Hand-over after the visit to an injection moulding shop

The customer needs a pneumatic sprue gripper on a double-stroke slide. It hangs on the take-out robot, reaches into the open mould, bites the sprue and draws it out. They expect 300 units a year across their machines and sister plants.

What they asked for:

- Two separately switched strokes, 20 mm and 50 mm, so that the tip can stop at 0, 20, 50 or 70 mm. Speed about 300 mm/s.
- The robot's clamp takes a 30 mm h9 round shank and needs 80 mm of straight length.
- Filtered air at 0.5 to 6 bar. The low end is for setting up, and everything must still move. Their fittings are G1/8.
- At 6 bar, each stroke pushes with a rated 480 N and draws back with a rated 415 N (pressure times area). The grip should hold a stuck sprue against that pull.
- Sprues are 2 to 10 mm thick. The jaws open at least 15 mm at the tip, and each tip presses with 310 N at 6 bar. Sprue and runner weigh up to 1 kg.
- With both strokes drawn in: at most 470 mm long including the shank, 65 mm wide and 105 mm high, fittings not counted. Mass at most 2.1 kg.
- Free play at the tip no more than 1 mm, also at full reach.
- It works every moulding cycle, in air up to 45 °C, without routine lubrication.
- Worn gripping parts must be changed with the unit still on the robot.
- They may later add their own 4 mm cylinder switches to sense the strokes and the grip. The switches drop into a slot from the side.

The robot supplies the valves and the stop circuit. Processes and suppliers are open.

## Design

## What the sprue asks of the air

A rated 480 N at 0.6 MPa needs 800 mm² of piston, so the bore is 32 mm: 804 mm² gives 483 N. A 25 mm bore gives only 295 N. Drawing back works on the rod side. With a 12 mm rod that leaves 691 mm² and the rated 415 N; a 14 mm rod would leave only 390 N.

The shank carries everything as a cantilever. At full reach, 1 kg at 0.4 m, the unit's own 1.9 kg at about 0.2 m, and 415 N acting 8 mm off the shank's axis add up to 4 + 4 + 3 = 11 N·m.

## Four stops from two cylinders in line

One 70 mm cylinder stops reliably only at its two ends. Two cylinders, each running to its own ends, give all four positions. Side by side, two 45 mm barrels take 90 mm of the 65 mm width. Stacked over a 25 mm rail they take 115 mm of the 105 mm height. So they stand in series.

Their rods point backward. The rear rod is fixed to the frame and the barrels travel. With the rods forward, each stage would need a separate slide plate on its rod end. A travelling barrel carries its own guide piece on its underside. The middle barrel also pushes a 12 mm nose into the carriage, so only 66 of its 78 mm add to the length.

## Keeping the tip still

A round rod in a round bore can turn, so the slide needs an outside guide. A 10 mm guide rod in a 12 mm bush with 2 mm of housing wall takes 16 mm a side, which makes 77 mm of width. A single 25 mm slotted aluminium profile under the barrels fits instead, 44 mm below the stroke axis.

The front stage stands on two short acetal bearings: the rear 17 mm of two shells in the carriage's legs, and a 20 mm T-key on a bar under the middle barrel. Over their outer ends they span 73.5 mm, and both stay on the profile over all 70 mm. At full reach the front 33 mm of the shells pass the profile's end, so that part is relieved by 0.4 mm. The tip is 186 mm ahead of the front bearing. With 0.05 mm of play, it shakes 0.05 × (1 + 2 × 186/73.5) = 0.3 mm up and down. Sideways, roll about the profile adds to this, because the tip stands 52 mm above the profile's centre. With 0.1 mm in the guides and 0.15 mm round the jaws' rollers, the tip would have up to 1.6 mm sideways, 0.6 mm too much.

The bearing centres are 55 mm apart. The pull lifts the rear one with 415 × 8/55 = 60 N, the sprue with 9.8 × 178/55 = 32 N, and the stage's own weight with about 10 N. Some 100 N on 90 mm² of key is 1.1 MPa, which acetal carries dry.

## A cam that presses evenly on thin and thick sprues

A toggle presses hard only near its dead centre, and sprues from 2 to 10 mm never meet it at the same point. A third 32 mm cylinder therefore pushes a yoke with two straight slots, leaning 20 degrees. Rollers on the jaws' tails follow them, 27 mm behind the pivots, and the first teeth lie 42 mm ahead. Each tip gets 483/2/tan 20° × 27/42 = 426 N before friction. At 30 degrees it would be 269 N, under the target. At 15 degrees the 15.1 mm of piston travel would grow to 20.5 mm, more than the 20 mm that the short barrel gives.

Each roller presses its slot with 241.5/sin 20° = 706 N. Rollers are hardened 100Cr6 and the yoke is hardened 42CrMo4, in grease. The slots are finished after hardening to 9.05 mm, which leaves the 9 mm rollers 0.05 mm of play. Two acetal shoes on a cross pin guide the yoke in slots of the cheeks, so that an off-centre sprue does not bend the rod. The slots' ends stop the closing just as the tips touch. A shoe has 0.15 mm of play; its pressed pin takes 0.04 mm and warmth 0.02 mm, which leaves 0.09 mm.

The jaws are 42CrMo4 at 30 HRC, each with 144 pyramid teeth. The web behind the teeth is 1.55 mm thick at its thinnest. A thin sprue on one tooth may load it to an estimated 380 MPa at every grip, which rules out aluminium and needs an endurance test.

## Three cylinders from one section

Each barrel is 6063 extrusion, bored blind, so it stays a closed unit when the gripper is taken apart. The section brings four bolt passages, a raised port strip and six 4.2 mm switch slots, which would be slow to mill as undercuts. Two lengths, 48 and 78 mm, cover all three places. The rear and grip barrels are the same piece.

The pistons carry a greased O-ring squeezed only 10 %, because 0.5 bar gives just 40 N to start with. A ring magnet serves the switches. A 1.4 mm passage from each port holds the speed near 300 mm/s. NBR bumpers stand out 1 mm. They take ½ × 2.5 kg × 0.3² = 0.1 J of motion plus the thrust over their own squeeze, estimated at 0.6 mm.

## The path back to the robot

The grip barrel is clamped between the cheeks and the carriage plate by four M5 screws. Two M4 screws hold that plate to the carriage. The pull, levering about the plate's lower edge, loads each with 415 × 22.5/14.5/2 = 322 N, against about 3 kN of preload at 2.5 N·m.

The rear rod ends in a keyed spacer. It stops the rod turning while its M8 screw is tightened, and it sets the rear plate 14.5 mm behind the barrel. The flange screws' ends need 9 mm there, and without the spacer only 7 mm would be free.

The shank is a 30 mm tube with a 26 mm bore. Its section modulus is 1,155 mm³, so 11 N·m makes about 10 MPa. A collar trapped between flange and rear plate holds it in both directions, and two flats stop it turning.

## Making 300 a year

This volume does not justify casting or moulding tools. Plates, carriage and cheeks are milled from 6061; shank, glands and pistons are turned from it. Rods are C45, ground, chromed and polished. Shells and slide pieces are milled from acetal to suit each extrusion run of the profile, which keeps the play at 0.05 mm. Seals, rod bushes, guide rings, magnets, circlips, dowels and screws are bought.

## Air lines, assembly and service

There are six G1/8 ports, four on top and two on one side. There is no wiring. The customer's tubes need slack for 20 mm at the rear barrel and 70 mm at the other two.

Each cylinder is closed and leak-tested first. The head is built round the grip cylinder, then carriage, middle cylinder, intermediate plate and rear cylinder are bolted on from behind. The profile slides in, followed by spacer, rear plate and shank. The profile's pocket has 0.6 mm of room, and its M6 screw is tightened after the rear rod's, with both strokes drawn in, so that the guides line it up with the rods.

For a jaw change, all ports are vented. A check valve in the grip cylinder's closing port will need its hand vent opened too. A set screw under the head comes out, the pivot dowel is pulled by its thread, and the jaw comes out forward with its tip swung outward, past the post between the cheeks.

## Check against the brief

- Strokes: met, 20 and 50 mm, four positions. Speed of 300 mm/s: to be tested.
- Clamp: met, 30 mm h9 with 88.5 mm straight.
- G1/8 ports: met. Moving at 0.5 bar: to be tested.
- Rated push and pull: met, 483 N and 415 N. Whether the teeth hold a stuck sprue against 415 N is to be tested, since friction of 0.12 alone holds about 2 × 345 × 0.12 = 83 N; the other 332 N must come from bite. What the teeth hold in the customer's plastics must first be worked out, and deeper teeth or a stronger grip drawn if that is too little.
- Tip force: estimated at 345 N or more after friction, to be tested against 310 N.
- Opening: met, 17 mm at the tips. Sprues of 2 to 10 mm: met; the rear teeth still open to more than 11 mm.
- Payload of 1 kg: met at rest and 6 bar with its weight between the teeth, 10 N against 83 N of friction. A runner that hangs ahead of the tips, and the robot's acceleration, are to be tested.
- Size: met, 426 mm long with jaws open, 57 mm wide over the yoke, 94.5 mm high.
- Mass: met by estimate, 1.7 to 1.9 kg.
- Play: not yet shown to stay within 1 mm. It is 0.3 mm up and down from the guides, to which the jaws' end play and tilt must be added. Sideways, roll adds up to 2 × 0.05 × 52/25 = 0.21 mm, the shoes, when cold, (0.15 − 0.04) × 42/27 = 0.17 mm, the rollers (0.05 + 0.04)/cos 20° × 42/27 = 0.15 mm and the jaws' pivots 0.04 × 69/27 = 0.1 mm, which makes 0.3 + 0.21 + 0.17 + 0.15 + 0.1 = 0.93 mm. The pivot pins' 0.02 mm in the cheeks brings another 0.02 × 69/27 = 0.05 mm, which leaves 0.02 mm for all tolerances. These must be summed before release, and the pivots' fits tightened if the total passes 1 mm. Both the play and free running at 0.5 bar and 45 °C are to be tested.
- 45 °C and life on the first grease: to be tested.
- Jaw change on the robot: met.
- Switches: the slots fit; switching points are to be tested.
- 300 a year: met by the chosen processes; not costed.

One danger and one trade-off remain. The cam does not lock itself, so a loss of air can drop the sprue on someone unless the robot's circuit holds the pressure. A hold of the gripper's own is missed. Before release, the grip cylinder's closing port must get a pilot-operated check valve, with a hand vent for the air it traps. Still to be worked out are a valve whose pilot opens it at 0.5 bar, the pilot's branch from the opening port, and the room for both beside the barrel. A trial must then show that the jaws shut and open at 0.5 bar. The model has neither the valve nor its hand vent. Both strokes end on rubber, without air cushioning, so much faster strokes would need outside damping.



design.py (build123d, millimetres) builds the pieces and their assembly, and ends with product, the parts list, where each made piece names the folder of its shop programs. Its other words: bodies: what moves as one, the first standing still; joins: how the copies of a body hold; joints: a tree, each at 0 in the pose drawn; flexible: thin and springy; stops: copies that meet at the end of a range; loops: pins that close a linkage; order: each copy with the way it comes from, and how far; show: about six seconds of the product at work; stands: false if it is held, hung or bolted down; mounted: what a wall, door or bench holds; along: threaded on before the wire is fixed; part_of: the larger machine; carries: the load of its use; yearly: how many are made in a year; spec: the ratings, loads, sizes and flows of such a product; drives: what moves each axis; tools: tool points with their payload. Part 1 of 2:

FILE: design.py
"""Pneumatic sprue gripper on a double-stroke slide: 20 + 50 mm, 32 mm bores, 30 mm shank.

Two compact cylinders stand in series with their rods pointing back, so their barrels travel along a slotted
profile. A third one pushes a cam yoke, whose two slots spread the jaws' tails and so shut their toothed tips.
"""

import math

from build123d import *


# ---------------------------------------------------------------- standards
PITCH = {3: 0.5, 4: 0.7, 5: 0.8, 6: 1, 8: 1.25}  # ISO 261, coarse
TAP_DRILL = {3: 2.5, 4: 3.3, 5: 4.2, 6: 5, 8: 6.8}
CLEAR = {3: 3.4, 4: 4.5, 5: 5.5, 6: 6.6, 8: 9}  # ISO 273, medium
SOCKET_HEAD = {3: (5.5, 2.5), 4: (7, 3), 5: (8.5, 4), 6: (10, 5), 8: (13, 6)}  # ISO 4762: head, key
DRILL_POINT = 0.3  # of the diameter, at 118 degrees
LEAD = 0.5  # lead-in of bores and spigots
BREAK = 0.3  # broken edges and small lead-ins
PILOT_PLAY = 0.08  # a spigot is this much under its bore

# ---------------------------------------------------------------- cylinders
STROKE_1, STROKE_2 = 20, 50
BORE = 32
SIDE = 45  # across barrels, end plates and cheeks
BARREL_CORNER = 2.5
STRIP_W, STRIP_TOP = 14, 27  # the raised strip with the ports
GROOVE_AT, GROOVE_MOUTH = 9.2, 3.2  # sensor grooves, two on the top and on each side
GROOVE_D, GROOVE_CENTRE = 4.2, 2.5  # C-slot for 4 mm cylinder switches, which drop in through the mouth
CHANNEL_W, CHANNEL_DEPTH = 14, 3  # in the milled underside, for a slide piece's tongue
BOLT_SQUARE, BOLT = 34, 5
BOLT_SINK_D, BOLT_SINK = 9, 6
SHORT_BARREL = 48
LONG_BARREL = SHORT_BARREL + STROKE_2 - STROKE_1
NOSE_D, NOSE = 35, 12  # the long barrel's bore runs on into the carriage
STUB_L, STUB_SEAT = 1.8, 2  # the short barrel's stub of a nose pilots it in its plate
HOLLOW_D, HOLLOW = 18, 4.5  # in the stub: room for the rod screw's head
FLOOR, FLOOR_D = 5.5, 31  # the bore is blind, and its floor's corner is bevelled
PORT_D, PORT_PITCH, PORT_DRILL = 9.73, 0.907, 8.8  # G1/8, ISO 228
PORT_THREAD, PORT_DEPTH = 8.6, 10  # a bottoming tap leaves the 7.4 of full thread of ISO 16030
PORT_FROM_ROD_END, PORT_FROM_BLIND_END = 12.5, 6.5
PASSAGE_D = 1.4  # limits the speed to about 300 mm/s
PASSAGE_SHIFT, PASSAGE_OVER_FLOOR = 3.6, 2.5  # each opens in the honed bore, 1.4 or more beyond the piston seal's travel
BORE_MOUTH_D, BORE_LEAD = 33, 1.4  # 20 degree lead-in for the piston seal, ISO 3601-2
GLAND_SEAT_D, GLAND_SEAT = 35, 6.8
CLIP_GROOVE_D, CLIP_GROOVE_W, CLIP_T = 37, 1.6, 1.5  # DIN 472 35 x 1.5
CLIP_RAMP_D, CLIP_RAMP = 35.7, 0.8  # leads the gland's O-ring back out of that groove
CLIP_LUG, CLIP_BACK, CLIP_EYE, CLIP_GAP = 5.4, 3.4, 2.5, 6.8
STATIC_CORD, STATIC_GROOVE_W, STATIC_GROOVE_DEPTH = 1.5, 2, 1.2  # static O-rings, squeezed 20 %

GLAND_FLANGE, GLAND_L, GLAND_BOSS_D = 3.8, 11, 19.8
GLAND_RING_AT = GLAND_FLANGE / 2
GLAND_THROAT_D, GLAND_THROAT = 12.5, 1  # the bush is captive between this lip and the seal
ROD_BUSH_D, ROD_BUSH_L, ROD_BUSH_PRESS = 14, 5, 0.08
ROD_SEAL_D, ROD_SEAL_W, ROD_SEAL_AT = 16.5, 4, GLAND_THROAT + ROD_BUSH_L  # groove for a type EM seal with wiper

# The piston is measured from the middle of its seal, toward the rod.
PISTON_D, PISTON_FACE, PISTON_BACK = 31.5, 3.2, -10.5
PISTON_CORD, PISTON_GROOVE_D, PISTON_GROOVE_W = 2, 28.4, 2.4  # O-ring 28 x 2, greased and squeezed 10 %, so that 0.5 bar moves it
PISTON_CHAMFER = 1
SPANNER_HOLE_D, SPANNER_HOLE, SPANNER_PITCH = 3.2, 2.4, 23.5  # two 3 mm pins hold the piston while its rod is tightened
GALLERY_D, GALLERY_FROM = 30, -2.4  # lets the air past the guide ring's gap
GUIDE_SEAT_D, GUIDE_FROM, GUIDE_W, GUIDE_GAP = 29, -4.2, 3, 3
MAGNET_D, MAGNET_BORE, MAGNET_W, MAGNET_FROM = 30, 22, 3, -7.3
BUMPER_SEAT_D, BUMPER_SEAT = 18.6, 1
BUMPER_D, BUMPER_BORE, BUMPER_T = 18, 12.5, 2  # 90 Shore A: full speed, load and thrust take 0.6 of the 1 mm that stands out
SHOULDER = PISTON_FACE - BUMPER_SEAT  # where the rod bears
STUD_SEAL_D, STUD_SEAL_L = 8.4, 2.4
PISTON_HOME = FLOOR + BUMPER_T - BUMPER_SEAT - PISTON_BACK  # from the barrel's blind end

ROD_D, ROD_PLAY, ROD_THREAD = 12, 0.05, 8
ROD_OUT = 8.5  # stands out of the barrel when drawn in
ROD_STUD, ROD_NECK_D, ROD_NECK_W = 12, 6, 2.15  # the thread's relief holds an O-ring
ROD_STUD_LEAD, ROD_TAP = 1, 14.5
ROD_SOLID = 7  # the tap drill runs on to this far from the shoulder, which saves weight
ROD_FLATS, ROD_FLATS_L = 10, 4.5
SHORT_ROD, LONG_ROD = (barrel + ROD_OUT - PISTON_HOME - SHOULDER for barrel in (SHORT_BARREL, LONG_BARREL))
ROD_POCKET = 1.5  # rod ends sit this deep in what they are screwed to

# ---------------------------------------------------------------- frame
PLATE_T, PLATE_CORNER = 8, 3
REAR_PLATE_DROP = 58  # below the stroke axis
SHANK_D, SHANK_L = 30, 89  # h9, for a 30 mm tool-frame clamp
SHANK_UNDER, SHANK_BORE, SHANK_LEAD = 0.03, 26, 0.5
COLLAR_D, COLLAR_T, COLLAR_FLATS = 34, 3, 31
COLLAR_POCKET_L, COLLAR_POCKET_R = 36, 10
SPIGOT_D, SPIGOT_L, SPIGOT_SEAT = 28, 1.3, 1.5
FLANGE_BORE, SHANK_PRESS = 30.5, 0.08  # the shank is pressed in up to its collar
SPACER_W, SPACER_H, SPACER_R = 14, 17, 4.5  # keyed to rod and plate, so the rod's screw needs no spanner against it
SPACER_L, SPACER_SEAT = 9, 1.5
ROD_SCREW_HOLE_D = 8.4  # ISO 273, fine
KEY_POCKET_R = 2.5  # in the pockets that pilot a rod's end and hold its flats
WASHER_T = 1  # ISO 7089 M5

PROFILE_SIDE, PROFILE_R, PROFILE_DROP = 25, 1.5, 44
SLOT_MOUTH, SLOT_LIP = 5.5, 2
SLOT_W, SLOT_WALL, SLOT_DEPTH, SLOT_FLOOR_W = 13, 4.5, 7.7, 6.6
VOID, VOID_R, VOID_AT = 3.6, 0.6, 9.5
PROFILE_SCREW, PROFILE_TAP, PROFILE_SEAT = 6, 16, 2
PROFILE_FLOAT = 0.6  # its pocket takes any bar within EN 12020-2, and lets the guides line it up before it is tightened
PROFILE_L = 209.5
CAP_T = 3
CAP_PEG, CAP_BARBS, CAP_BARB = 8, 3, 0.4

# ---------------------------------------------------------------- guides
# The second stage stands on two short bearings, which stay wholly on the profile over all 70 mm: the shells' lands and the bar's key.
SLIDE_PLAY = 0.05  # shells and slide pieces are milled to suit the profile's extrusion run
SLIDE_RELIEF = 0.4  # where they must not bear
STRIP_L, STRIP_WIDTH, STRIP_CORNER = 42, 36, 2.5
BAR_SEAT, BAR_TAIL, BAR_W, BAR_CORNER = 36, 19.5, 29, 1.5  # its tail runs on under the intermediate plate
BAR_FROM_ROD_END, BAR_RIB_W, BAR_KEY_L = 21, 12, 20
SLIDE_H = PROFILE_DROP - PROFILE_SIDE / 2 - SIDE / 2 - SLIDE_PLAY / 2
TONGUE_W, TONGUE_H = CHANNEL_W - 0.04, 1.5  # locates each slide piece in its barrel's channel
KEY_NECK_W, KEY_NECK_H = SLOT_MOUTH - SLIDE_PLAY, SLOT_LIP + SLIDE_PLAY
KEY_HEAD_W, KEY_HEAD_H, KEY_LEAD = 10, 2, 2
SLIDE_SCREW, SLIDE_SCREW_X, SLIDE_SCREW_Y = 3, 11, 10.5  # flanged heads, which keep the acetal under 15 MPa
SLIDE_SINK_D, SLIDE_GRIP, SLIDE_TAP, SLIDE_HOLE = 7.5, 4.7, 6.1, 7
SHELL_W, SHELL_H, SHELL_T = 31, 37, 8
SHELL_TAIL = 8  # behind the legs
SHELL_LAND, SHELL_RELIEF_R = 17, 2.5  # only the rear of each shell bears
SHELL_SCREW, SHELL_SCREW_DROP = 3, 15.5
SHELL_BOSS_D, SHELL_BOSS = 14, 5.5

# ---------------------------------------------------------------- carriage
AXIS_Z = 64  # the stroke axis above the carriage's underside
GRIP_RISE = 8  # the grip axis above the stroke axis
CARRIAGE_W, CARRIAGE_T = 50, 17
CARRIAGE_PLATE_T, CARRIAGE_PLATE_CORNER = 10, 2.5
PAD_T, PAD_TOP, PAD_GAP = 2, 12.5, 0.3  # the stepped joint between plate and carriage
PAD_PILOT, PAD_HOLE_D, PAD_HOLE_AT = 1, 22, 2.5
LEDGE_L, LEDGE_TOP = 15.5, GRIP_RISE - SIDE / 2
LEDGE_SEAT, LEDGE_STEP = 11.5, 1  # the ledge drops ahead of the plate
LEG_L, LEG_TOP = 45, -23
LEG_HOLE_D, LEG_HOLE, LEG_HOLE_AT = 6, 36, (11, 18)  # drilled up from below to save weight
LEG_MID = LEG_L / 2 - CARRIAGE_PLATE_T
BRIDGE_UNDER, BRIDGE_R = SHELL_H / 2 - PROFILE_DROP, 2
WINDOW_H, WINDOW_DEPTH, WINDOW_R = 15, 7.5, 1
TOP_SLOT_W = 13
PAD_SCREW, PAD_SCREW_AT = 4, 21.2
SHELL_SINK_D, SHELL_SINK = 6.5, 4
CARRIAGE_TAP = (11.3, 13)  # thread and hole for the middle barrel's screws
CLOCK_PIN_D, CLOCK_PIN_L, CLOCK_PIN_AT = 3, 10, (10.5, -19.3)  # clocks the middle barrel on the carriage
CLOCK_PIN_OUT, CLOCK_HOLE = 4, 7
SWITCH_POCKET_D, SWITCH_POCKET = 4.3, 12  # two grooves run on into the carriage, where the magnet lies when drawn in
GRIP_BOLT_GRIP = 4.5  # plate under the heads of the grip cylinder's screws

# ---------------------------------------------------------------- head, measured forward from the grip barrel
CHEEK_L, CHEEK_T, CHEEK_GAP, CHEEK_R, CHEEK_CHAMFER = 69, 12, 20, 10, 1.8
COVER_AT, COVER_SEAT_D, COVER_SEAT = 34.5, 35.5, 1.5
COVER_D = 35
COVER_T = 0.8
SHOE_SLOT_W = 7  # under the covers
LIGHT_SLOT_L, LIGHT_SLOT_W, LIGHT_SLOT_AT = 22, 9, 10  # two pockets save weight
LIGHT_SLOT_FLOOR = 1.5  # keeps the roller pins in
BACK_POCKET_FROM, BACK_POCKET_TO, BACK_POCKET_W = 2, 16, 25  # and a third, in the inner face
BACK_POCKET_R, BACK_POCKET = 4.5, 10
TOOL_HOLES, TOOL_HOLE_D = (36, 35), 4.5
NOSE_SCREW, NOSE_SCREW_AT, NOSE_SINK_D, NOSE_SINK = 4, 62, 8, 5
NOSE_HOLE_D, NOSE_TAP, NOSE_HOLE = 4.3, 10, 12.5
POST_L, POST_W, POST_R = 12, 7, 1
CHEEK_TAP, CHEEK_HOLE = 9, 11
PIVOT_AT, PIVOT_Y, PIVOT_D, PIVOT_L = 59, 11.5, 5, 32
PIVOT_HOLE, PIN_SLIP, PIN_PRESS = (PIVOT_L - CHEEK_GAP) / 2, 0.02, 0.02
PIVOT_SCREW, PIVOT_SCREW_L, PIVOT_TAP = 6, 5, 7.5  # a set screw in the lower cheek, at 0.5 N m, holds each pin against its floor in the upper one
JAW_BUSH_D, JAW_BUSH_L, JAW_BUSH_PRESS, BUSH_PLAY = 7, 5, 0.04, 0.04  # the bore is sized last, see joins
SHIM_D, SHIM_T = 10, 0.5  # picked in steps of 0.1 to set the jaws' end play

# The jaw is measured from its pivot.
TOOTH_PITCH, TOOTH_FLAT, TOOTH_ROWS, TOOTH_COLUMNS = 2.1, 0.2, 9, 16
TOOTH_H = (TOOTH_PITCH - TOOTH_FLAT) / 2
JAW_H = TOOTH_ROWS * TOOTH_PITCH
JAW_GAP = 10  # between the teeth, jaws parallel
JAW_TIP, JAW_KNEE, JAW_TAIL = 43, 8, 32.5
JAW_FACE, JAW_BACK = PIVOT_Y - JAW_GAP / 2, 6
JAW_TIP_T, JAW_WEB, JAW_CHAMFER = 5, 2.5, 1.2
TAIL_W, TAIL_R = 11, 5
SCALLOP_W, SCALLOP_END, SCALLOP_R = 15.5, 8.5, 1
FORK_W, FORK_FROM = 12.4, 6.5  # deep enough that the yoke's fingers stop short of its round corners
FORK_R = 2.75  # the cutter rounds the fork's corners
ROLLER_ARM, ROLLER_OUT = 27, JAW_BACK - TAIL_W / 2
ROLLER_D, ROLLER_PIN_D, ROLLER_PIN_L, ROLLER_PLAY = 9, 4, 18, 0.04  # its bushes' bore is sized last, see joins
ROLLER_BUSH_D, ROLLER_BUSH_L, ROLLER_BUSH_PRESS, ROLLER_BUSH_IN = 5.5, 4, 0.04, 0.5  # two in each roller

YOKE_T, YOKE_L, YOKE_KNEE, YOKE_W, YOKE_FRONT_W = 12, 33.5, 16.5, 57, 40
YOKE_CHAMFER = 1
YOKE_AT = 7  # from the barrel to its back, jaws parallel
YOKE_NOTCH_W, YOKE_NOTCH, YOKE_NOTCH_R = 30, 7.5, 3.5  # clears the gland, and a spanner on the rod's flats
YOKE_TAP, YOKE_HOLE, YOKE_STUD = 12, 14, 20
CAM_ANGLE, CAM_W, CAM_RUN = 20, ROLLER_D + 0.05, 10.5  # the slots are finished after hardening
SHOE_L, SHOE_H = 12, 14  # two shoes take the side thrust of an off-centre sprue
CROSS_PIN_AT, CROSS_PIN_D, CROSS_PIN_L = 27.5, 4, 35
CROSS_PIN_SLIP, SHOE_PRESS, SHOE_PLAY = 0.03, 0.05, 0.15  # the pin swells each shoe by 0.04, and warmth by 0.02
GRIP_OPEN = YOKE_AT + YOKE_NOTCH - ROD_OUT  # piston travel from open to parallel
GRIP_SHUT = 9.1  # from parallel until the shoes meet their slots' ends, which spares the teeth when there is no sprue
JAW_RANGE = [-4.7, 6.9]
SHOE_SLOT_L = 2 * (YOKE_AT + CROSS_PIN_AT + GRIP_SHUT - COVER_AT) + SHOE_L

# ---------------------------------------------------------------- stations along x, from the jaw tips
X_HEAD = JAW_TIP + PIVOT_AT
X_PLATE = X_HEAD + SHORT_BARREL
X_CARRIAGE = X_PLATE + CARRIAGE_PLATE_T
X_MIDDLE = X_CARRIAGE + CARRIAGE_T - NOSE
X_INTERMEDIATE = X_MIDDLE + LONG_BARREL + ROD_OUT - ROD_POCKET
X_REAR = X_INTERMEDIATE + PLATE_T
X_SPACER = X_REAR + SHORT_BARREL + ROD_OUT - ROD_POCKET
X_REAR_PLATE = X_SPACER + SPACER_L - SPACER_SEAT
X_FLANGE = X_REAR_PLATE + PLATE_T
X_PROFILE = X_REAR_PLATE + PROFILE_SEAT - PROFILE_L
X_STRIP = X_REAR + SHORT_BARREL / 2
X_BAR = X_MIDDLE + LONG_BARREL - BAR_FROM_ROD_END
GRIP_Z, PROFILE_Z = AXIS_Z + GRIP_RISE, AXIS_Z - PROFILE_DROP

BOLTS = [(i * BOLT_SQUARE / 2, j * BOLT_SQUARE / 2) for j in (1, -1) for i in (-1, 1)]
GRIP_BOLTS = [(x, y + GRIP_RISE) for x, y in BOLTS]
PAD_SCREWS = [(-PAD_SCREW_AT, 0), (PAD_SCREW_AT, 0)]
SLIDE_SCREWS = [(i * SLIDE_SCREW_X, j * SLIDE_SCREW_Y) for i in (-1, 1) for j in (-1, 1)]
SWITCH_POCKETS = [(i * (SIDE / 2 - GROOVE_CENTRE), GROOVE_AT) for i in (-1, 1)]
LEG_HOLES = [(LEG_MID + i * x, j * (CARRIAGE_W + SHELL_W) / 4) for j in (-1, 1) for i in (-1, 1) for x in LEG_HOLE_AT]
PIVOTS = [(-PIVOT_AT, -PIVOT_Y), (-PIVOT_AT, PIVOT_Y)]
CHEEK_TOOL_HOLES = [(-COVER_AT + i * TOOL_HOLES[0] / 2, j * TOOL_HOLES[1] / 2) for i in (-1, 1) for j in (-1, 1)]
CHEEK_BOLTS = [(y, (BOLT_SQUARE - CHEEK_GAP) / 2) for y in (-BOLT_SQUARE / 2, BOLT_SQUARE / 2)]
LOW = (Align.CENTER, Align.CENTER, Align.MIN)
HIGH = (Align.CENTER, Align.CENTER, Align.MAX)


# ================================================================ sketches and features
def outline(corners):
    """A face through corners (x, y) or (x, y, radius)."""
    with BuildSketch() as sketch:
        Polygon(*[c[:2] for c in corners], align=None)
        for radius in {c[2] for c in corners if len(c) > 2}:
            spots = [c[:2] for c in corners if c[2:] == (radius,)]
            fillet([v for v in sketch.vertices() if any(math.dist((v.X, v.Y), p) < 1e-5 for p in spots)], radius)
    return sketch.sketch


def oblong(x0, x1, y0, y1, radius=0, corner=0):
    """The corners of a rectangle: sharp, rounded, or cut off by corner."""
    if corner:
        return [(x0 + corner, y0), (x1 - corner, y0), (x1, y0 + corner), (x1, y1 - corner),
                (x1 - corner, y1), (x0 + corner, y1), (x0, y1 - corner), (x0, y0 + corner)]
    return [(x, y, radius) if radius else (x, y) for x, y in ((x0, y0), (x1, y0), (x1, y1), (x0, y1))]


def centred(length, width, radius=0, corner=0):
    return oblong(-length / 2, length / 2, -width / 2, width / 2, radius, corner)


def quarter(corners, turns):
    """Corners turned about the origin by quarter turns."""
    for _ in range(turns):
        corners = [(-y, x, *r) for x, y, *r in corners]
    return corners


def mirrored_x(corners):
    return [(-x, y, *r) for x, y, *r in reversed(corners)]


def mirrored_y(corners):
    return [(x, -y, *r) for x, y, *r in reversed(corners)]


def turned(contour):
    """The half section of a turned piece, from (diameter, z), ready to revolve about z."""
    with BuildSketch(Plane.XZ) as sketch:
        Polygon(*[(d / 2, z) for d, z in contour], align=None)
    return sketch.sketch


def ring(inner, outer, z0, z1):
    """The half section of a ring or a groove."""
    return turned([(inner, z0), (outer, z0), (outer, z1), (inner, z1)])


def bore(d, depth, lead=0):
    """The half section of a hole that goes down from z = 0, with a lead-in."""
    mouth = [(d + 2 * lead, 0), (d, -lead)] if lead else [(d, 0)]
    return [(0, 0), *mouth, (d, -depth), (0, -depth)]


def tapped(size, thread, depth):
    """The same for a blind tapped hole, which ends in the drill's point."""
    core = TAP_DRILL[size]
    return [(0, 0), (size, 0), (size, -thread), (core, -thread), (core, -depth), (0, -depth - DRILL_POINT * core)]


def hole(contour):
    """The room that such a hole takes."""
    with BuildPart() as room:
        revolve(turned(contour), Axis.Z)
    return room.part


def top(z, points=((0, 0),)):
    """Places for holes in a face at z that looks up."""
    return [Location((x, y, z)) for x, y in points]


def underside(z, points=((0, 0),)):
    """Places for holes in a face at z that looks down."""
    return [Location((x, y, z), (180, 0, 0)) for x, y in points]


# ================================================================ cylinders
def barrel_corners(stock=0):
    """The outline: the grooves' mouths, the port strip toward +y, and the underside with its channel, which is extruded with stock."""
    half, inner, outer = SIDE / 2, GROOVE_AT - GROOVE_MOUTH / 2, GROOVE_AT + GROOVE_MOUTH / 2
    plain = [(half - BARREL_CORNER, half, 1.5), (outer, half, 0.4), (outer, half - GROOVE_CENTRE), (inner, half - GROOVE_CENTRE), (inner, half, 0.4)]
    raised = [*plain[:-1], (inner, half + 0.3, 1), (STRIP_W / 2, half + 1.5, 1), (STRIP_W / 2, STRIP_TOP, 0.4)]
    under = [(half - BARREL_CORNER - stock, half + stock), (CHANNEL_W / 2 - stock, half + stock), (CHANNEL_W / 2 - stock, half - CHANNEL_DEPTH + stock)]
    return [c for turns, side in enumerate((raised, plain, under, plain)) for c in quarter(side + mirrored_x(side), turns)]


GROOVES = [c for turns in (0, 1, 3) for c in quarter([(way * GROOVE_AT, SIDE / 2 - GROOVE_CENTRE) for way in (-1, 1)], turns)]


def barrel_ports(length, nose):
    """(port, passage) along the barrel, at the blind end and at the rod end."""
    blind_end, rod_end = nose + PORT_FROM_BLIND_END, length - PORT_FROM_ROD_END
    return [(blind_end, blind_end - PASSAGE_SHIFT if nose else FLOOR + PASSAGE_OVER_FLOOR), (rod_end, rod_end + PASSAGE_SHIFT)]


def barrel_bore(length):
    """From the rod end: the gland's seat, the lead-in for the piston seal, the bore and its floor."""
    seat = length - GLAND_SEAT
    return [(GLAND_SEAT_D + 2 * LEAD, length), (GLAND_SEAT_D, length - LEAD), (GLAND_SEAT_D, seat),
            (BORE_MOUTH_D, seat), (BORE, seat - BORE_LEAD), (BORE, FLOOR + (BORE - FLOOR_D) / 2), (FLOOR_D, FLOOR)]


def barrel_nose(nose):
    """The turned pilot at the blind end, from its tip to the barrel's mounting face."""
    d, tip = NOSE_D - PILOT_PLAY, 0 if nose else -STUB_L
    return [(d - 2 * BREAK, tip), (d, tip + BREAK), (d, nose)]


def barrel_taps(length, nose):
    """(x, z) of the slide piece's screws in the underside."""
    middle = length - BAR_FROM_ROD_END if nose else length / 2
    return [(y, middle + x) for x, y in SLIDE_SCREWS]


def barrel(length, nose):
    """Blind end on z = 0, rod end up, ports toward +y."""
    clip, pilot = length - GLAND_SEAT + GLAND_FLANGE, barrel_nose(nose)
    with BuildPart() as part:
        with BuildSketch(Plane.XY.offset(nose)):
            add(outline(barrel_corners()))
            with Locations(*GROOVES):
                Circle(GROOVE_D / 2, mode=Mode.SUBTRACT)
            with Locations(*BOLTS):
                Circle(CLEAR[BOLT] / 2, mode=Mode.SUBTRACT)
        extrude(amount=length - nose)
        revolve(turned([(0, pilot[0][1]), *pilot, (0, nose)]), Axis.Z)
        revolve(turned([(0, length), *barrel_bore(length), (0, FLOOR)]), Axis.Z, mode=Mode.SUBTRACT)
        revolve(ring(BORE, CLIP_GROOVE_D, clip, clip + CLIP_GROOVE_W), Axis.Z, mode=Mode.SUBTRACT)
        revolve(turned([(0, clip), (CLIP_RAMP_D, clip), (GLAND_SEAT_D, clip - CLIP_RAMP), (0, clip - CLIP_RAMP)]), Axis.Z, mode=Mode.SUBTRACT)
        with Locations(*top(length, BOLTS)):
            Hole(BOLT_SINK_D / 2, BOLT_SINK)
        for port, passage in barrel_ports(length, nose):
            with Locations(Location((0, STRIP_TOP, port), (-90, 0, 0))):
                add(hole(bore(PORT_D, PORT_THREAD, BREAK)), mode=Mode.SUBTRACT)
                Hole(PORT_DRILL / 2, PORT_DEPTH)
            with Locations(Location((0, STRIP_TOP - PORT_THREAD, passage), (-90, 0, 0))):
                Cylinder(PASSAGE_D / 2, STRIP_TOP - PORT_THREAD, align=HIGH, mode=Mode.SUBTRACT)
        with Locations(*[Location((x, -SIDE / 2, z), (90, 0, 0)) for x, z in barrel_taps(length, nose)]):
            add(hole(tapped(SLIDE_SCREW, SLIDE_TAP, SLIDE_HOLE)), mode=Mode.SUBTRACT)
        if nose:
            with Locations(*underside(nose, [CLOCK_PIN_AT])):
                add(hole(bore(CLOCK_PIN_D + PIN_SLIP, CLOCK_HOLE, BREAK)), mode=Mode.SUBTRACT)
        else:
            with Locations(*underside(-STUB_L)):
                Hole(HOLLOW_D / 2, HOLLOW)
    return part.part


def make_short_barrel():
    return barrel(SHORT_BARREL, 0)


def make_long_barrel():
    return barrel(LONG_BARREL, NOSE)


SPANNER_HOLES = [(-SPANNER_PITCH / 2, 0), (SPANNER_PITCH / 2, 0)]


def piston_outside():
    """From the back: seats for magnet and guide ring, the air gallery, and the sealing land."""
    spigot = MAGNET_BORE - PILOT_PLAY
    return [(spigot - 2 * BREAK, PISTON_BACK), (spigot, PISTON_BACK + BREAK), (spigot, MAGNET_FROM), (GUIDE_SEAT_D, MAGNET_FROM),
            (GUIDE_SEAT_D, GUIDE_FROM), (GALLERY_D, GUIDE_FROM), (GALLERY_D, GALLERY_FROM), (PISTON_D, GALLERY_FROM),
            (PISTON_D, PISTON_FACE - PISTON_CHAMFER), (PISTON_D - 2 * PISTON_CHAMFER, PISTON_FACE)]


def make_piston():
    with BuildPart() as piston:
        revolve(turned([(ROD_THREAD, PISTON_BACK), *piston_outside(), (ROD_THREAD, PISTON_FACE)]), Axis.Z)
        revolve(ring(PISTON_GROOVE_D, BORE, -PISTON_GROOVE_W / 2, PISTON_GROOVE_W / 2), Axis.Z, mode=Mode.SUBTRACT)
        with Locations(*top(PISTON_FACE), *underside(PISTON_BACK)):
            add(hole(bore(BUMPER_SEAT_D, BUMPER_SEAT, BREAK)), mode=Mode.SUBTRACT)
        with Locations(*top(SHOULDER)):
            add(hole(bore(STUD_SEAL_D, STUD_SEAL_L, BREAK)), mode=Mode.SUBTRACT)
        with Locations(*top(PISTON_FACE, SPANNER_HOLES)):
            Hole(SPANNER_HOLE_D / 2, SPANNER_HOLE)
    return piston.part


def rod(length):
    """The piston's shoulder on z = 0, the stud below it."""
    d = ROD_D - ROD_PLAY
    with BuildPart() as part:
        revolve(turned([(0, -ROD_STUD), (ROD_THREAD - 2 * ROD_STUD_LEAD, -ROD_STUD), (ROD_THREAD, ROD_STUD_LEAD - ROD_STUD), (ROD_THREAD, 0),
                        (d, 0), (d, length - BREAK), (d - 2 * BREAK, length), (0, length)]), Axis.Z)
        revolve(ring(ROD_NECK_D, ROD_D, -ROD_NECK_W, 0), Axis.Z, mode=Mode.SUBTRACT)
        with Locations(*top(length)):
            add(hole(tapped(ROD_THREAD, ROD_TAP, length - ROD_SOLID)), mode=Mode.SUBTRACT)
            with GridLocations(ROD_FLATS + ROD_D, 0, 2, 1):
                Box(ROD_D, ROD_D, ROD_FLATS_L, align=HIGH, mode=Mode.SUBTRACT)
    return part.part


def make_short_rod():
    return rod(SHORT_ROD)


def make_long_rod():
    return rod(LONG_ROD)


def gland_outside():
    d = GLAND_SEAT_D - PILOT_PLAY
    return [(d - 2 * BREAK, 0), (d, BREAK), (d, GLAND_FLANGE), (GLAND_BOSS_D, GLAND_FLANGE),
            (GLAND_BOSS_D, GLAND_L - BREAK), (GLAND_BOSS_D - 2 * BREAK, GLAND_L)]


def gland_inside():
    return [(GLAND_THROAT_D, 0), (GLAND_THROAT_D, GLAND_THROAT), (ROD_BUSH_D, GLAND_THROAT), (ROD_BUSH_D, GLAND_L - BREAK), (ROD_BUSH_D + 2 * BREAK, GLAND_L)]


def static_groove(bore_d, at):
    """(floor diameter, from, to) of a static O-ring's groove."""
    return bore_d - 2 * STATIC_GROOVE_DEPTH, at - STATIC_GROOVE_W / 2, at + STATIC_GROOVE_W / 2


def make_gland():
    floor, z0, z1 = static_groove(GLAND_SEAT_D, GLAND_RING_AT)
    with BuildPart() as gland:
        revolve(turned(gland_outside() + gland_inside()[::-1]), Axis.Z)
        revolve(ring(floor, GLAND_SEAT_D, z0, z1), Axis.Z, mode=Mode.SUBTRACT)
        revolve(ring(ROD_D, ROD_SEAL_D, ROD_SEAL_AT, ROD_SEAL_AT + ROD_SEAL_W), Axis.Z, mode=Mode.SUBTRACT)
    return gland.part


def make_bumper():
    return washer(BUMPER_BORE, BUMPER_D, BUMPER_T)


# ================================================================ frame
# Plates lie flat with their front face on z = 0; their x is the product's y, and their y points up.
SQUARE_PLATE = oblong(-SIDE / 2, SIDE / 2, -SIDE / 2, SIDE / 2, corner=PLATE_CORNER)
REAR_PLATE = oblong(-SIDE / 2, SIDE / 2, -REAR_PLATE_DROP, SIDE / 2, corner=PLATE_CORNER)
COLLAR_POCKET = oblong(-(COLLAR_FLATS + 0.1) / 2, (COLLAR_FLATS + 0.1) / 2, -COLLAR_POCKET_L / 2, COLLAR_POCKET_L / 2, COLLAR_POCKET_R)
KEY_POCKET = centred(ROD_FLATS + ROD_PLAY, ROD_D, KEY_POCKET_R)
SPACER = centred(SPACER_W - PILOT_PLAY, SPACER_H - PILOT_PLAY, SPACER_R)
SPACER_POCKET = centred(SPACER_W, SPACER_H, SPACER_R)
PROFILE_POCKET = [(x, y - PROFILE_DROP, r) for x, y, r in centred(PROFILE_SIDE + PROFILE_FLOAT, PROFILE_SIDE + PROFILE_FLOAT, PROFILE_R)]


def lead_in(part, z, corners):
    """The edges at height z of the pocket with these corners."""
    xs, ys = [c[0] for c in corners], [c[1] for c in corners]
    rim = outline(corners).faces()[0].outer_wire()
    near = part.edges().filter_by_position(Axis.Z, z - 0.01, z + 0.01).filter_by_position(Axis.X, min(xs) - 1, max(xs) + 1)
    return [e for e in near.filter_by_position(Axis.Y, min(ys) - 1, max(ys) + 1) if rim.distance_to(e @ 0.5 - Vector(0, 0, z)) < 0.01]


def shank_outside():
    spigot, seat, d, end = SPIGOT_D - PILOT_PLAY, FLANGE_BORE + SHANK_PRESS, SHANK_D - SHANK_UNDER, PLATE_T + SHANK_L
    return [(spigot - 2 * BREAK, -SPIGOT_L), (spigot, BREAK - SPIGOT_L), (spigot, 0), (COLLAR_D, 0), (COLLAR_D, COLLAR_T),
            (seat, COLLAR_T), (seat, PLATE_T - 2 * LEAD), (d, PLATE_T), (d, end - SHANK_LEAD), (d - 2 * SHANK_LEAD, end)]


def make_shank():
    end = PLATE_T + SHANK_L
    with BuildPart() as shank:
        revolve(turned([(SHANK_BORE, -SPIGOT_L), *shank_outside(), (SHANK_BORE + 2 * LEAD, end), (SHANK_BORE, end - LEAD)]), Axis.Z)
        with GridLocations(COLLAR_FLATS + COLLAR_D, 0, 2, 1):
            Box(COLLAR_D, COLLAR_D, COLLAR_T, align=LOW, mode=Mode.SUBTRACT)
    return shank.part


def make_shank_flange():
    with BuildPart() as flange:
        extrude(outline(SQUARE_PLATE), PLATE_T)
        extrude(outline(COLLAR_POCKET), COLLAR_T, mode=Mode.SUBTRACT)
        chamfer(lead_in(flange, 0, COLLAR_POCKET), BREAK)
        with Locations(*top(PLATE_T)):
            add(hole(bore(FLANGE_BORE, PLATE_T, BREAK)), mode=Mode.SUBTRACT)
        with Locations(*top(PLATE_T, BOLTS)):
            Hole(CLEAR[BOLT] / 2)
    return flange.part


def make_rear_plate():
    with BuildPart() as plate:
        extrude(outline(REAR_PLATE), PLATE_T)
        extrude(outline(PROFILE_POCKET), PROFILE_SEAT, mode=Mode.SUBTRACT)
        chamfer(lead_in(plate, 0, PROFILE_POCKET), BREAK)
        extrude(outline(SPACER_POCKET), SPACER_SEAT, mode=Mode.SUBTRACT)
        chamfer(lead_in(plate, 0, SPACER_POCKET), BREAK)
        with Locations(*top(PLATE_T)):
            add(hole(bore(SPIGOT_D, SPIGOT_SEAT, BREAK)), mode=Mode.SUBTRACT)
            Hole(CLEAR[ROD_THREAD] / 2)
            with Locations(*BOLTS):
                Hole(CLEAR[BOLT] / 2)
            with Locations((0, -PROFILE_DROP)):
                Hole(CLEAR[PROFILE_SCREW] / 2)
    return plate.part


def make_rod_spacer():
    with BuildPart() as spacer:
        extrude(outline(SPACER), SPACER_L)
        chamfer(spacer.edges().group_by(Axis.Z)[-1], BREAK)
        extrude(outline(KEY_POCKET), ROD_POCKET, mode=Mode.SUBTRACT)
        chamfer(lead_in(spacer, 0, KEY_POCKET), BREAK)
        with Locations(*top(SPACER_L)):
            Hole(ROD_SCREW_HOLE_D / 2)
    return spacer.part


PROFILE_SQUARE = centred(PROFILE_SIDE, PROFILE_SIDE, PROFILE_R)


def profile_corners():
    half = PROFILE_SIDE / 2
    flank = [(SLOT_MOUTH / 2, half, 0.4), (SLOT_MOUTH / 2, half - SLOT_LIP, 0.4), (SLOT_W / 2, half - SLOT_LIP, 0.4),
             (SLOT_W / 2, half - SLOT_WALL, 0.8), (SLOT_FLOOR_W / 2, half - SLOT_DEPTH, 0.8)]
    return [c for turns in range(4) for c in quarter([(half, half, PROFILE_R), *flank, *mirrored_x(flank)], turns)]


def profile_section():
    with BuildSketch() as section:
        add(outline(profile_corners()))
        Circle(TAP_DRILL[PROFILE_SCREW] / 2, mode=Mode.SUBTRACT)
        with GridLocations(2 * VOID_AT, 2 * VOID_AT, 2, 2):
            RectangleRounded(VOID, VOID, VOID_R, mode=Mode.SUBTRACT)
    return section.sketch


def make_profile():
    """The front end, on z = 0, is chamfered all round to enter the guides."""
    with BuildPart() as profile:
        extrude(outline(PROFILE_SQUARE), PROFILE_L)
        chamfer(profile.edges().group_by(Axis.Z)[0], LEAD)
        extrude(profile_section(), PROFILE_L, mode=Mode.INTERSECT)
        with Locations(*top(PROFILE_L)):
            Hole(PROFILE_SCREW / 2, PROFILE_TAP)
    return profile.part


# ================================================================ stages
def make_intermediate_plate():
    with BuildPart() as plate:
        extrude(outline(SQUARE_PLATE), PLATE_T)
        extrude(outline(KEY_POCKET), ROD_POCKET, mode=Mode.SUBTRACT)
        chamfer(lead_in(plate, 0, KEY_POCKET), BREAK)
        with Locations(*top(PLATE_T)):
            add(hole(bore(NOSE_D, STUB_SEAT, BREAK)), mode=Mode.SUBTRACT)
            Hole(ROD_SCREW_HOLE_D / 2)
            with Locations(*BOLTS):
                Hole(BOLT / 2)
    return plate.part


STRIP = centred(STRIP_L, STRIP_WIDTH, corner=STRIP_CORNER)
STRIP_KEY = (-STRIP_L / 2, STRIP_L / 2)
BAR_END = BAR_SEAT / 2 + BAR_TAIL
BAR = oblong(-BAR_SEAT / 2, BAR_END, -BAR_W / 2, BAR_W / 2, corner=BAR_CORNER)
BAR_KEY = (BAR_END - BAR_KEY_L, BAR_END)


def key_head(x0, x1):
    return oblong(x0, x1, -KEY_HEAD_W / 2, KEY_HEAD_W / 2, corner=2 * LEAD)


def key_flank(x0, x1):
    """One flank of a key's neck, with a lead-in at each end."""
    y = KEY_NECK_W / 2
    return [(x0, y - LEAD), (x0 + KEY_LEAD, y), (x1 - KEY_LEAD, y), (x1, y - LEAD)]


def slide(base, key, seat, rib=0):
    """A slide piece, upside down: it lies on its barrel at z = 0, its tongue in the channel, and its T-key runs in the profile's top slot."""
    with BuildPart() as part:
        extrude(outline(base), SLIDE_GRIP if rib else SLIDE_H)
        Box(seat, TONGUE_W, TONGUE_H, align=HIGH)
        if rib:
            extrude(outline(oblong(-seat / 2, key[0], -rib / 2, rib / 2)), SLIDE_H - SLIDE_RELIEF)
            extrude(outline(oblong(*key, -rib / 2, rib / 2)), SLIDE_H)
            extrude(outline(oblong(seat / 2, key[1], -BAR_W, BAR_W)), SLIDE_RELIEF, mode=Mode.SUBTRACT)
        with BuildSketch(Plane.XY.offset(SLIDE_H)):
            add(outline(mirrored_y(key_flank(*key))[::-1] + key_flank(*key)[::-1]))
        extrude(amount=KEY_NECK_H)
        with BuildSketch(Plane.XY.offset(SLIDE_H + KEY_NECK_H)):
            add(outline(key_head(*key)))
        extrude(amount=KEY_HEAD_H)
        with Locations(*top(SLIDE_H, SLIDE_SCREWS)):
            CounterBoreHole(CLEAR[SLIDE_SCREW] / 2, SLIDE_SINK_D / 2, SLIDE_H - SLIDE_GRIP)
    return part.part


def make_slide_strip():
    return slide(STRIP, STRIP_KEY, STRIP_L)


def make_slide_bar():
    return slide(BAR, BAR_KEY, BAR_SEAT, BAR_RIB_W)


def make_carriage():
    """Origin on the stroke axis, in the plane of the carriage plate's back."""
    rear, front, window = LEG_L - CARRIAGE_PLATE_T, -CARRIAGE_PLATE_T, CARRIAGE_T - WINDOW_DEPTH
    side = [(PAD_GAP, SIDE / 2), (PAD_GAP, PAD_TOP), (PAD_T, PAD_TOP), (PAD_T, LEDGE_TOP), (-LEDGE_SEAT, LEDGE_TOP),
            (-LEDGE_SEAT, LEDGE_TOP - LEDGE_STEP), (-LEDGE_L, LEDGE_TOP - LEDGE_STEP), (-LEDGE_L, BRIDGE_UNDER),
            (front, BRIDGE_UNDER, BRIDGE_R), (front, -AXIS_Z), (rear, -AXIS_Z), (rear, LEG_TOP), (CARRIAGE_T, LEG_TOP),
            (CARRIAGE_T, -WINDOW_H / 2), (window, -WINDOW_H / 2, WINDOW_R), (window, WINDOW_H / 2, WINDOW_R), (CARRIAGE_T, WINDOW_H / 2), (CARRIAGE_T, SIDE / 2)]
    back = Plane.YZ.offset(CARRIAGE_T)
    with BuildPart() as carriage:
        with BuildSketch(Plane.XZ):
            add(outline(side))
        extrude(amount=CARRIAGE_W / 2, both=True)
        with Locations((0, 0, BRIDGE_UNDER)):
            Box(2 * LEG_L, SHELL_W, AXIS_Z, align=HIGH, mode=Mode.SUBTRACT)
        Box(2 * CARRIAGE_T, TOP_SLOT_W, SIDE, align=LOW, mode=Mode.SUBTRACT)
        with Locations(back):
            add(hole(bore(NOSE_D, CARRIAGE_T, BREAK)), mode=Mode.SUBTRACT)
            with Locations(*BOLTS):
                add(hole(tapped(BOLT, *CARRIAGE_TAP)), mode=Mode.SUBTRACT)
            with Locations(*PAD_SCREWS):
                Hole(CLEAR[PAD_SCREW] / 2)
            with Locations(*SWITCH_POCKETS):
                Hole(SWITCH_POCKET_D / 2, SWITCH_POCKET)
            with Locations(CLOCK_PIN_AT):
                add(hole(bore(CLOCK_PIN_D - PIN_PRESS, CLOCK_HOLE, BREAK)), mode=Mode.SUBTRACT)
        with Locations(*underside(-AXIS_Z, LEG_HOLES)):
            Hole(LEG_HOLE_D / 2, LEG_HOLE)
        leg = (CARRIAGE_W - SHELL_W) / 2
        for way in (-1, 1):
            with Locations(Location((LEG_MID, way * CARRIAGE_W / 2, -PROFILE_DROP), (-90 * way, 0, 0))):
                add(hole(bore(SHELL_BOSS_D, leg, BREAK)), mode=Mode.SUBTRACT)
                with Locations((0, way * SHELL_SCREW_DROP)):
                    CounterBoreHole(CLEAR[SHELL_SCREW] / 2, SHELL_SINK_D / 2, SHELL_SINK, leg)
    return carriage.part


SHELL_FRONT, SHELL_REAR = -LEG_L / 2, LEG_L / 2 + SHELL_TAIL
SHELL_WALL = (SHELL_W - PROFILE_SIDE - SLIDE_PLAY) / 2
SHELL_SCREWS = [(0, -SHELL_SCREW_DROP), (0, SHELL_SCREW_DROP)]
SHELL_CHANNEL = PROFILE_SIDE + SLIDE_PLAY
SHELL_RELIEF = oblong(SHELL_FRONT - LEG_L, SHELL_REAR - SHELL_LAND, -SHELL_CHANNEL / 2 - SLIDE_RELIEF, SHELL_CHANNEL / 2 + SLIDE_RELIEF, SHELL_RELIEF_R)


def shell_flank():
    """One flank of the shell's channel, with a lead-in at the rear, where the profile enters."""
    y = SHELL_CHANNEL / 2
    return [(SHELL_FRONT, y), (SHELL_REAR - KEY_LEAD, y), (SHELL_REAR, y + LEAD)]


def make_slider_shell():
    """Half of the sleeve round the profile, its back on z = 0. Its boss locates it in the leg, and one shape serves both sides."""
    with BuildPart() as shell:
        extrude(outline(oblong(SHELL_FRONT, SHELL_REAR, -SHELL_H / 2, SHELL_H / 2)), SHELL_T)
        with BuildSketch(Plane.XY.offset(SHELL_WALL)):
            add(outline(shell_flank() + mirrored_y(shell_flank())))
        extrude(amount=SHELL_T, mode=Mode.SUBTRACT)
        with BuildSketch(Plane.XY.offset(SHELL_WALL - SLIDE_RELIEF)):  # the profile's end passes here without touching
            add(outline(SHELL_RELIEF))
        extrude(amount=SHELL_T, mode=Mode.SUBTRACT)
        boss = SHELL_BOSS_D - PILOT_PLAY
        revolve(turned([(0, 0), (boss, 0), (boss, BREAK - SHELL_BOSS), (boss - 2 * BREAK, -SHELL_BOSS), (0, -SHELL_BOSS)]), Axis.Z)
        with Locations(*underside(0, SHELL_SCREWS)):
            Hole(SHELL_SCREW / 2)
    return shell.part


CARRIAGE_PLATE = oblong(-CARRIAGE_W / 2, CARRIAGE_W / 2, LEDGE_TOP, LEDGE_TOP + SIDE, corner=CARRIAGE_PLATE_CORNER)


def make_carriage_plate():
    pad, pilot = CARRIAGE_PLATE_T + PAD_T, NOSE_D - PILOT_PLAY
    with BuildPart() as plate:
        extrude(outline(CARRIAGE_PLATE), pad)
        revolve(turned([(0, pad), (pilot, pad), (pilot, pad + PAD_PILOT - BREAK), (pilot - 2 * BREAK, pad + PAD_PILOT), (0, pad + PAD_PILOT)]), Axis.Z)
        extrude(outline(CARRIAGE_PLATE), pad + PAD_PILOT, mode=Mode.INTERSECT)
        with Locations((0, PAD_TOP - PAD_GAP, CARRIAGE_PLATE_T)):
            Box(CARRIAGE_W, SIDE, pad, align=(Align.CENTER, Align.MIN, Align.MIN), mode=Mode.SUBTRACT)
        with Locations(*underside(0, [(0, GRIP_RISE)])):
            add(hole(bore(NOSE_D, STUB_SEAT, BREAK)), mode=Mode.SUBTRACT)
        with Locations(*top(pad + PAD_PILOT, GRIP_BOLTS)):
            CounterBoreHole(CLEAR[BOLT] / 2, BOLT_SINK_D / 2, pad + PAD_PILOT - GRIP_BOLT_GRIP)
        with Locations(*top(pad, PAD_SCREWS)):
            Hole(PAD_SCREW / 2)
        with Locations((0, PAD_HOLE_AT, pad)):
            Hole(PAD_HOLE_D / 2)
    return plate.part


# ================================================================ head
CHEEK = [(0, SIDE / 2), (-CHEEK_L, SIDE / 2, CHEEK_R), (-CHEEK_L, -SIDE / 2, CHEEK_R), (0, -SIDE / 2)]
POST = [(-CHEEK_L, -POST_W / 2), (POST_L - CHEEK_L, -POST_W / 2, POST_R), (POST_L - CHEEK_L, POST_W / 2, POST_R), (-CHEEK_L, POST_W / 2)]

LIGHT_SLOTS = [(-COVER_AT, -LIGHT_SLOT_AT), (-COVER_AT, LIGHT_SLOT_AT)]
BACK_POCKET_SHAPE = oblong(-BACK_POCKET_TO, -BACK_POCKET_FROM, -BACK_POCKET_W / 2, BACK_POCKET_W / 2, BACK_POCKET_R)

def cheek(upper):
    """Inner face on z = 0, back against the barrel at x = 0. The two half posts meet between the jaws."""
    with BuildPart() as part:
        extrude(outline(CHEEK), CHEEK_T)
        chamfer(part.edges().group_by(Axis.Z)[-1].sort_by(Axis.X)[:-1], CHEEK_CHAMFER)
        extrude(outline(POST), -CHEEK_GAP / 2)
        with Locations((-COVER_AT, 0, CHEEK_T)):
            Hole(COVER_SEAT_D / 2, COVER_SEAT)
        with BuildSketch():
            with Locations((-COVER_AT, 0)):
                SlotOverall(SHOE_SLOT_L, SHOE_SLOT_W)
        extrude(amount=CHEEK_T, mode=Mode.SUBTRACT)
        with BuildSketch(Plane.XY.offset(LIGHT_SLOT_FLOOR)):
            with Locations(*LIGHT_SLOTS):
                SlotOverall(LIGHT_SLOT_L, LIGHT_SLOT_W)
        extrude(amount=CHEEK_T, mode=Mode.SUBTRACT)
        extrude(outline(BACK_POCKET_SHAPE), BACK_POCKET, mode=Mode.SUBTRACT)
        with Locations(*top(CHEEK_T, CHEEK_TOOL_HOLES)):
            add(hole(bore(TOOL_HOLE_D, CHEEK_T, BREAK)), mode=Mode.SUBTRACT)
        with Locations(*underside(0, PIVOTS)):
            add(hole(bore(PIVOT_D + PIN_SLIP, PIVOT_HOLE if upper else CHEEK_T, BREAK)), mode=Mode.SUBTRACT)
        with Locations(Plane.YZ), Locations(*CHEEK_BOLTS):
            add(hole(tapped(BOLT, CHEEK_TAP, CHEEK_HOLE)), mode=Mode.SUBTRACT)
        if upper:
            with Locations((-NOSE_SCREW_AT, 0, CHEEK_T)):
                CounterBoreHole(NOSE_HOLE_D / 2, NOSE_SINK_D / 2, NOSE_SINK)
        else:
            with Locations(*top(CHEEK_T, PIVOTS)):
                Hole(PIVOT_SCREW / 2, PIVOT_TAP)
            with Locations(*underside(-CHEEK_GAP / 2, [(-NOSE_SCREW_AT, 0)])):
                add(hole(tapped(NOSE_SCREW, NOSE_TAP, NOSE_HOLE)), mode=Mode.SUBTRACT)
    return part.part


def make_upper_cheek():
    return cheek(upper=True)


def make_lower_cheek():
    return cheek(upper=False)


def make_cover_disc():
    with BuildPart() as disc:
        Cylinder(COVER_D / 2, COVER_T, align=LOW)
    return disc.part


JAW = [(-JAW_TIP, JAW_FACE - JAW_TIP_T), (-JAW_KNEE, -JAW_BACK), (JAW_TAIL, -JAW_BACK, TAIL_R), (JAW_TAIL, TAIL_W - JAW_BACK, TAIL_R),
       (FORK_FROM, JAW_FACE), (-JAW_TIP, JAW_FACE)]
ROLLER_AT = (ROLLER_ARM, -ROLLER_OUT)


def make_jaw():
    """Pivot on z, tip toward -x, teeth toward +y. Turned over, the same jaw serves the other side."""
    teeth_l = TOOTH_COLUMNS * TOOTH_PITCH
    vee = [(-TOOTH_H - 0.05, 0.05), (0, -TOOTH_H), (TOOTH_H + 0.05, 0.05)]
    with BuildPart() as jaw:
        with BuildSketch():
            add(outline([c[:2] for c in JAW]))
        extrude(amount=JAW_H / 2, both=True)
        chamfer([e for e in jaw.edges() if abs(e.center().Z) > 1 and e.center().Y < 0 and e.center().X < JAW_TAIL - 1], JAW_CHAMFER)
        extrude(outline(JAW), JAW_H, both=True, mode=Mode.INTERSECT)
        with BuildPart(mode=Mode.SUBTRACT) as scallop:  # it leaves a channel section, with a blend round its floor
            with BuildSketch(Plane.XZ.offset(JAW_WEB - JAW_FACE)):
                with Locations((-SCALLOP_END - JAW_TIP, 0)):
                    SlotOverall(2 * JAW_TIP, SCALLOP_W)
            extrude(amount=JAW_FACE + JAW_BACK)
            fillet(scallop.edges().group_by(Axis.Y)[-1], SCALLOP_R)
        with BuildSketch(Plane.XZ):  # the fork for the yoke
            add(outline(oblong(FORK_FROM, 2 * JAW_TAIL, -FORK_W / 2, FORK_W / 2, FORK_R)))
        extrude(amount=JAW_H, both=True, mode=Mode.SUBTRACT)
        with Locations(*top(JAW_H / 2), *underside(-JAW_H / 2)):
            add(hole(bore(JAW_BUSH_D, JAW_H, BREAK)), mode=Mode.SUBTRACT)
        with Locations(*top(JAW_H / 2, [ROLLER_AT])):
            add(hole(bore(ROLLER_PIN_D - PIN_PRESS, JAW_H, BREAK)), mode=Mode.SUBTRACT)
        with BuildSketch():  # two crossing sets of vee grooves leave the pyramid teeth
            with Locations((teeth_l / 2 - JAW_TIP, JAW_FACE)), GridLocations(TOOTH_PITCH, 0, TOOTH_COLUMNS + 1, 1):
                Polygon(*vee, align=None)
        extrude(amount=JAW_H, both=True, mode=Mode.SUBTRACT)
        with BuildSketch(Plane(origin=(teeth_l - JAW_TIP, JAW_FACE, 0), x_dir=(0, 0, 1), z_dir=(-1, 0, 0))):
            with GridLocations(TOOTH_PITCH, 0, TOOTH_ROWS + 1, 1):
                Polygon(*vee, align=None)
        extrude(amount=JAW_TIP, mode=Mode.SUBTRACT)
    return jaw.part


def yoke_corners():
    """Back on x = 0, front toward -x. Each cam slot opens at the front and runs outward toward the back."""
    angle = math.radians(CAM_ANGLE)
    along, across = Vector(math.cos(angle), math.sin(angle)), Vector(-math.sin(angle), math.cos(angle)) * (CAM_W / 2)
    roller = Vector(YOKE_AT + ROLLER_ARM - PIVOT_AT, PIVOT_Y + ROLLER_OUT)
    end = roller + along * (CAM_RUN + CAM_W / 2)
    outer, inner = end + across, end - across
    mouth = [(-YOKE_L, p.Y - (p.X + YOKE_L) * math.tan(angle), LEAD) for p in (outer, inner)]
    half = [(-YOKE_NOTCH, YOKE_NOTCH_W / 2, YOKE_NOTCH_R), (0, YOKE_NOTCH_W / 2), (0, YOKE_W / 2), (-YOKE_KNEE, YOKE_W / 2),
            (YOKE_CHAMFER - YOKE_L, YOKE_FRONT_W / 2 + YOKE_CHAMFER / 2), (-YOKE_L, YOKE_FRONT_W / 2 - YOKE_CHAMFER), mouth[0], (outer.X, outer.Y, ROLLER_D / 2), (inner.X, inner.Y, ROLLER_D / 2), mouth[1]]
    return half + mirrored_y(half)


def make_cam_yoke():
    with BuildPart() as yoke:
        extrude(outline(yoke_corners()), YOKE_T / 2, both=True)
        with Locations(Plane.YZ.offset(-YOKE_NOTCH)):
            add(hole(tapped(ROD_THREAD, YOKE_TAP, YOKE_HOLE)), mode=Mode.SUBTRACT)
        with Locations(*top(YOKE_T / 2, [(-CROSS_PIN_AT, 0)])):
            add(hole(bore(CROSS_PIN_D + CROSS_PIN_SLIP, YOKE_T, BREAK)), mode=Mode.SUBTRACT)
    return yoke.part


def make_guide_shoe():
    """It stands on the yoke at z = 0, and runs in its cheek's slot, captive under the cover."""
    with BuildPart() as shoe:
        with BuildSketch():
            SlotOverall(SHOE_L, SHOE_SLOT_W - SHOE_PLAY)
        extrude(amount=SHOE_H)
        chamfer(shoe.edges().group_by(Axis.Z)[-1], LEAD)
        with Locations(*underside(0)):
            add(hole(bore(CROSS_PIN_D - SHOE_PRESS, SHOE_H, BREAK)), mode=Mode.SUBTRACT)
    return shoe.part


def make_roller():
    with BuildPart() as roller:
        Cylinder(ROLLER_D / 2, YOKE_T, align=LOW)
        chamfer(roller.edges().filter_by(GeomType.CIRCLE), BREAK)
        with Locations(*top(YOKE_T), *underside(0)):
            add(hole(bore(ROLLER_BUSH_D, YOKE_T, BREAK)), mode=Mode.SUBTRACT)
    return roller.part


# ================================================================ bought parts
def washer(inner, outer, thick):
    with BuildPart() as part:
        revolve(ring(inner, outer, 0, thick), Axis.Z)
    return part.part


def socket_screw(d, length):
    """ISO 4762."""
    head, key = SOCKET_HEAD[d]
    with BuildPart() as screw:
        revolve(turned([(0, -length), (0.8 * d, -length), (d, 0.1 * d - length), (d, 0), (head, 0), (head, 0.9 * d), (head - 0.2 * d, d), (0, d)]), Axis.Z)
        with BuildSketch(Plane.XY.offset(d)):
            RegularPolygon(key / 2, 6, major_radius=False)
        extrude(amount=-0.55 * d, mode=Mode.SUBTRACT)
    return screw.part


def make_button_screw():
    """ISO 7380 M8 x 16."""
    with BuildPart() as screw:
        with BuildSketch(Plane.XZ):
            with BuildLine():
                Polyline((3, 4.4), (0, 4.4), (0, -16), (3.4, -16), (4, -15.4), (4, 0), (7, 0), (7, 0.7))
                RadiusArc((7, 0.7), (3, 4.4), -7)
            make_face()
        revolve(axis=Axis.Z)
        with BuildSketch(Plane.XY.offset(4.4)):
            RegularPolygon(2.5, 6, major_radius=False)
        extrude(amount=-2.6, mode=Mode.SUBTRACT)
    return screw.part


def make_slide_screw():
    """ISO 7380-2 M3 x 10."""
    with BuildPart() as screw:
        with BuildSketch(Plane.XZ):
            with BuildLine():
                Polyline((1.3, 1.65), (0, 1.65), (0, -10), (1.2, -10), (1.5, -9.7), (1.5, 0), (3.45, 0), (3.45, 0.7), (2.6, 0.7))
                RadiusArc((2.6, 0.7), (1.3, 1.65), -3)
            make_face()
        revolve(axis=Axis.Z)
        with BuildSketch(Plane.XY.offset(1.65)):
            RegularPolygon(1, 6, major_radius=False)
        extrude(amount=-1.1, mode=Mode.SUBTRACT)
    return screw.part


def set_screw(d, length):
    """ISO 4026."""
    with BuildPart() as screw:
        Cylinder(d / 2, length, align=HIGH)
        chamfer(screw.edges().filter_by(GeomType.CIRCLE), 0.6)
        with BuildSketch():
            RegularPolygon(d / 4, 6, major_radius=False)
        extrude(amount=-min(5, 0.4 * length), mode=Mode.SUBTRACT)
    return screw.part


def make_flange_nut():
    """ISO 4032 M5."""
    with BuildPart() as nut:
        with BuildSketch():
            RegularPolygon(4, 6, major_radius=False, rotation=30)
        extrude(amount=4.7)
        revolve(turned([(BOLT, 0), (7.8, 0), (9.4, 0.5), (9.4, 4.2), (7.8, 4.7), (BOLT, 4.7)]), Axis.Z, mode=Mode.INTERSECT)
    return nut.part


def dowel(d, length):
    """ISO 8734: a 15 degree lead at z = 0, and a rounded end to strike."""
    lead = 0.16 * d
    with BuildPart() as pin:
        with Locations((0, 0, lead)):
            Cylinder(d / 2, length - lead, align=LOW)
        fillet(pin.edges().sort_by(Axis.Z)[-1], 0.08 * d)
        Cone(d / 2 - lead * math.tan(math.radians(15)), d / 2, lead, align=LOW)
    return pin.part


def make_pivot_pin():
    """ISO 8735: a dowel with an M3 thread in its end, to pull it by."""
    with BuildPart() as pin:
        add(dowel(PIVOT_D, PIVOT_L))
        with Locations(*top(PIVOT_L)):
            add(hole(tapped(3, 5, 7)), mode=Mode.SUBTRACT)
    return pin.part


def o_ring(inner, cord):
    with BuildPart() as part:
        Torus((inner + cord) / 2, cord / 2)
    return part.part


def make_rod_seal():
    """A U-cup whose lips face the pressure, with a wiping edge at its back."""
    lip, heel, w = ROD_D - 0.4, ROD_D + 0.2, ROD_SEAL_W
    with BuildPart() as seal:
        revolve(turned([(lip, 0.2), (lip + 1.6, 0.1), (lip + 2.2, w / 2), (ROD_SEAL_D - 1.8, w / 2), (ROD_SEAL_D - 1.2, 0.1), (ROD_SEAL_D + 0.4, 0.2),
                        (ROD_SEAL_D, w / 2), (ROD_SEAL_D, w), (lip + 0.2, w), (heel, 0.7 * w)]), Axis.Z)
    return seal.part


def make_guide_ring():
    with BuildPart() as band:
        revolve(ring(GUIDE_SEAT_D, BORE - PILOT_PLAY, 0, GUIDE_W), Axis.Z)
        with Locations((0, BORE / 2, 0)):
            Box(GUIDE_GAP, BORE / 2, GUIDE_W, align=LOW, mode=Mode.SUBTRACT)
    return band.part
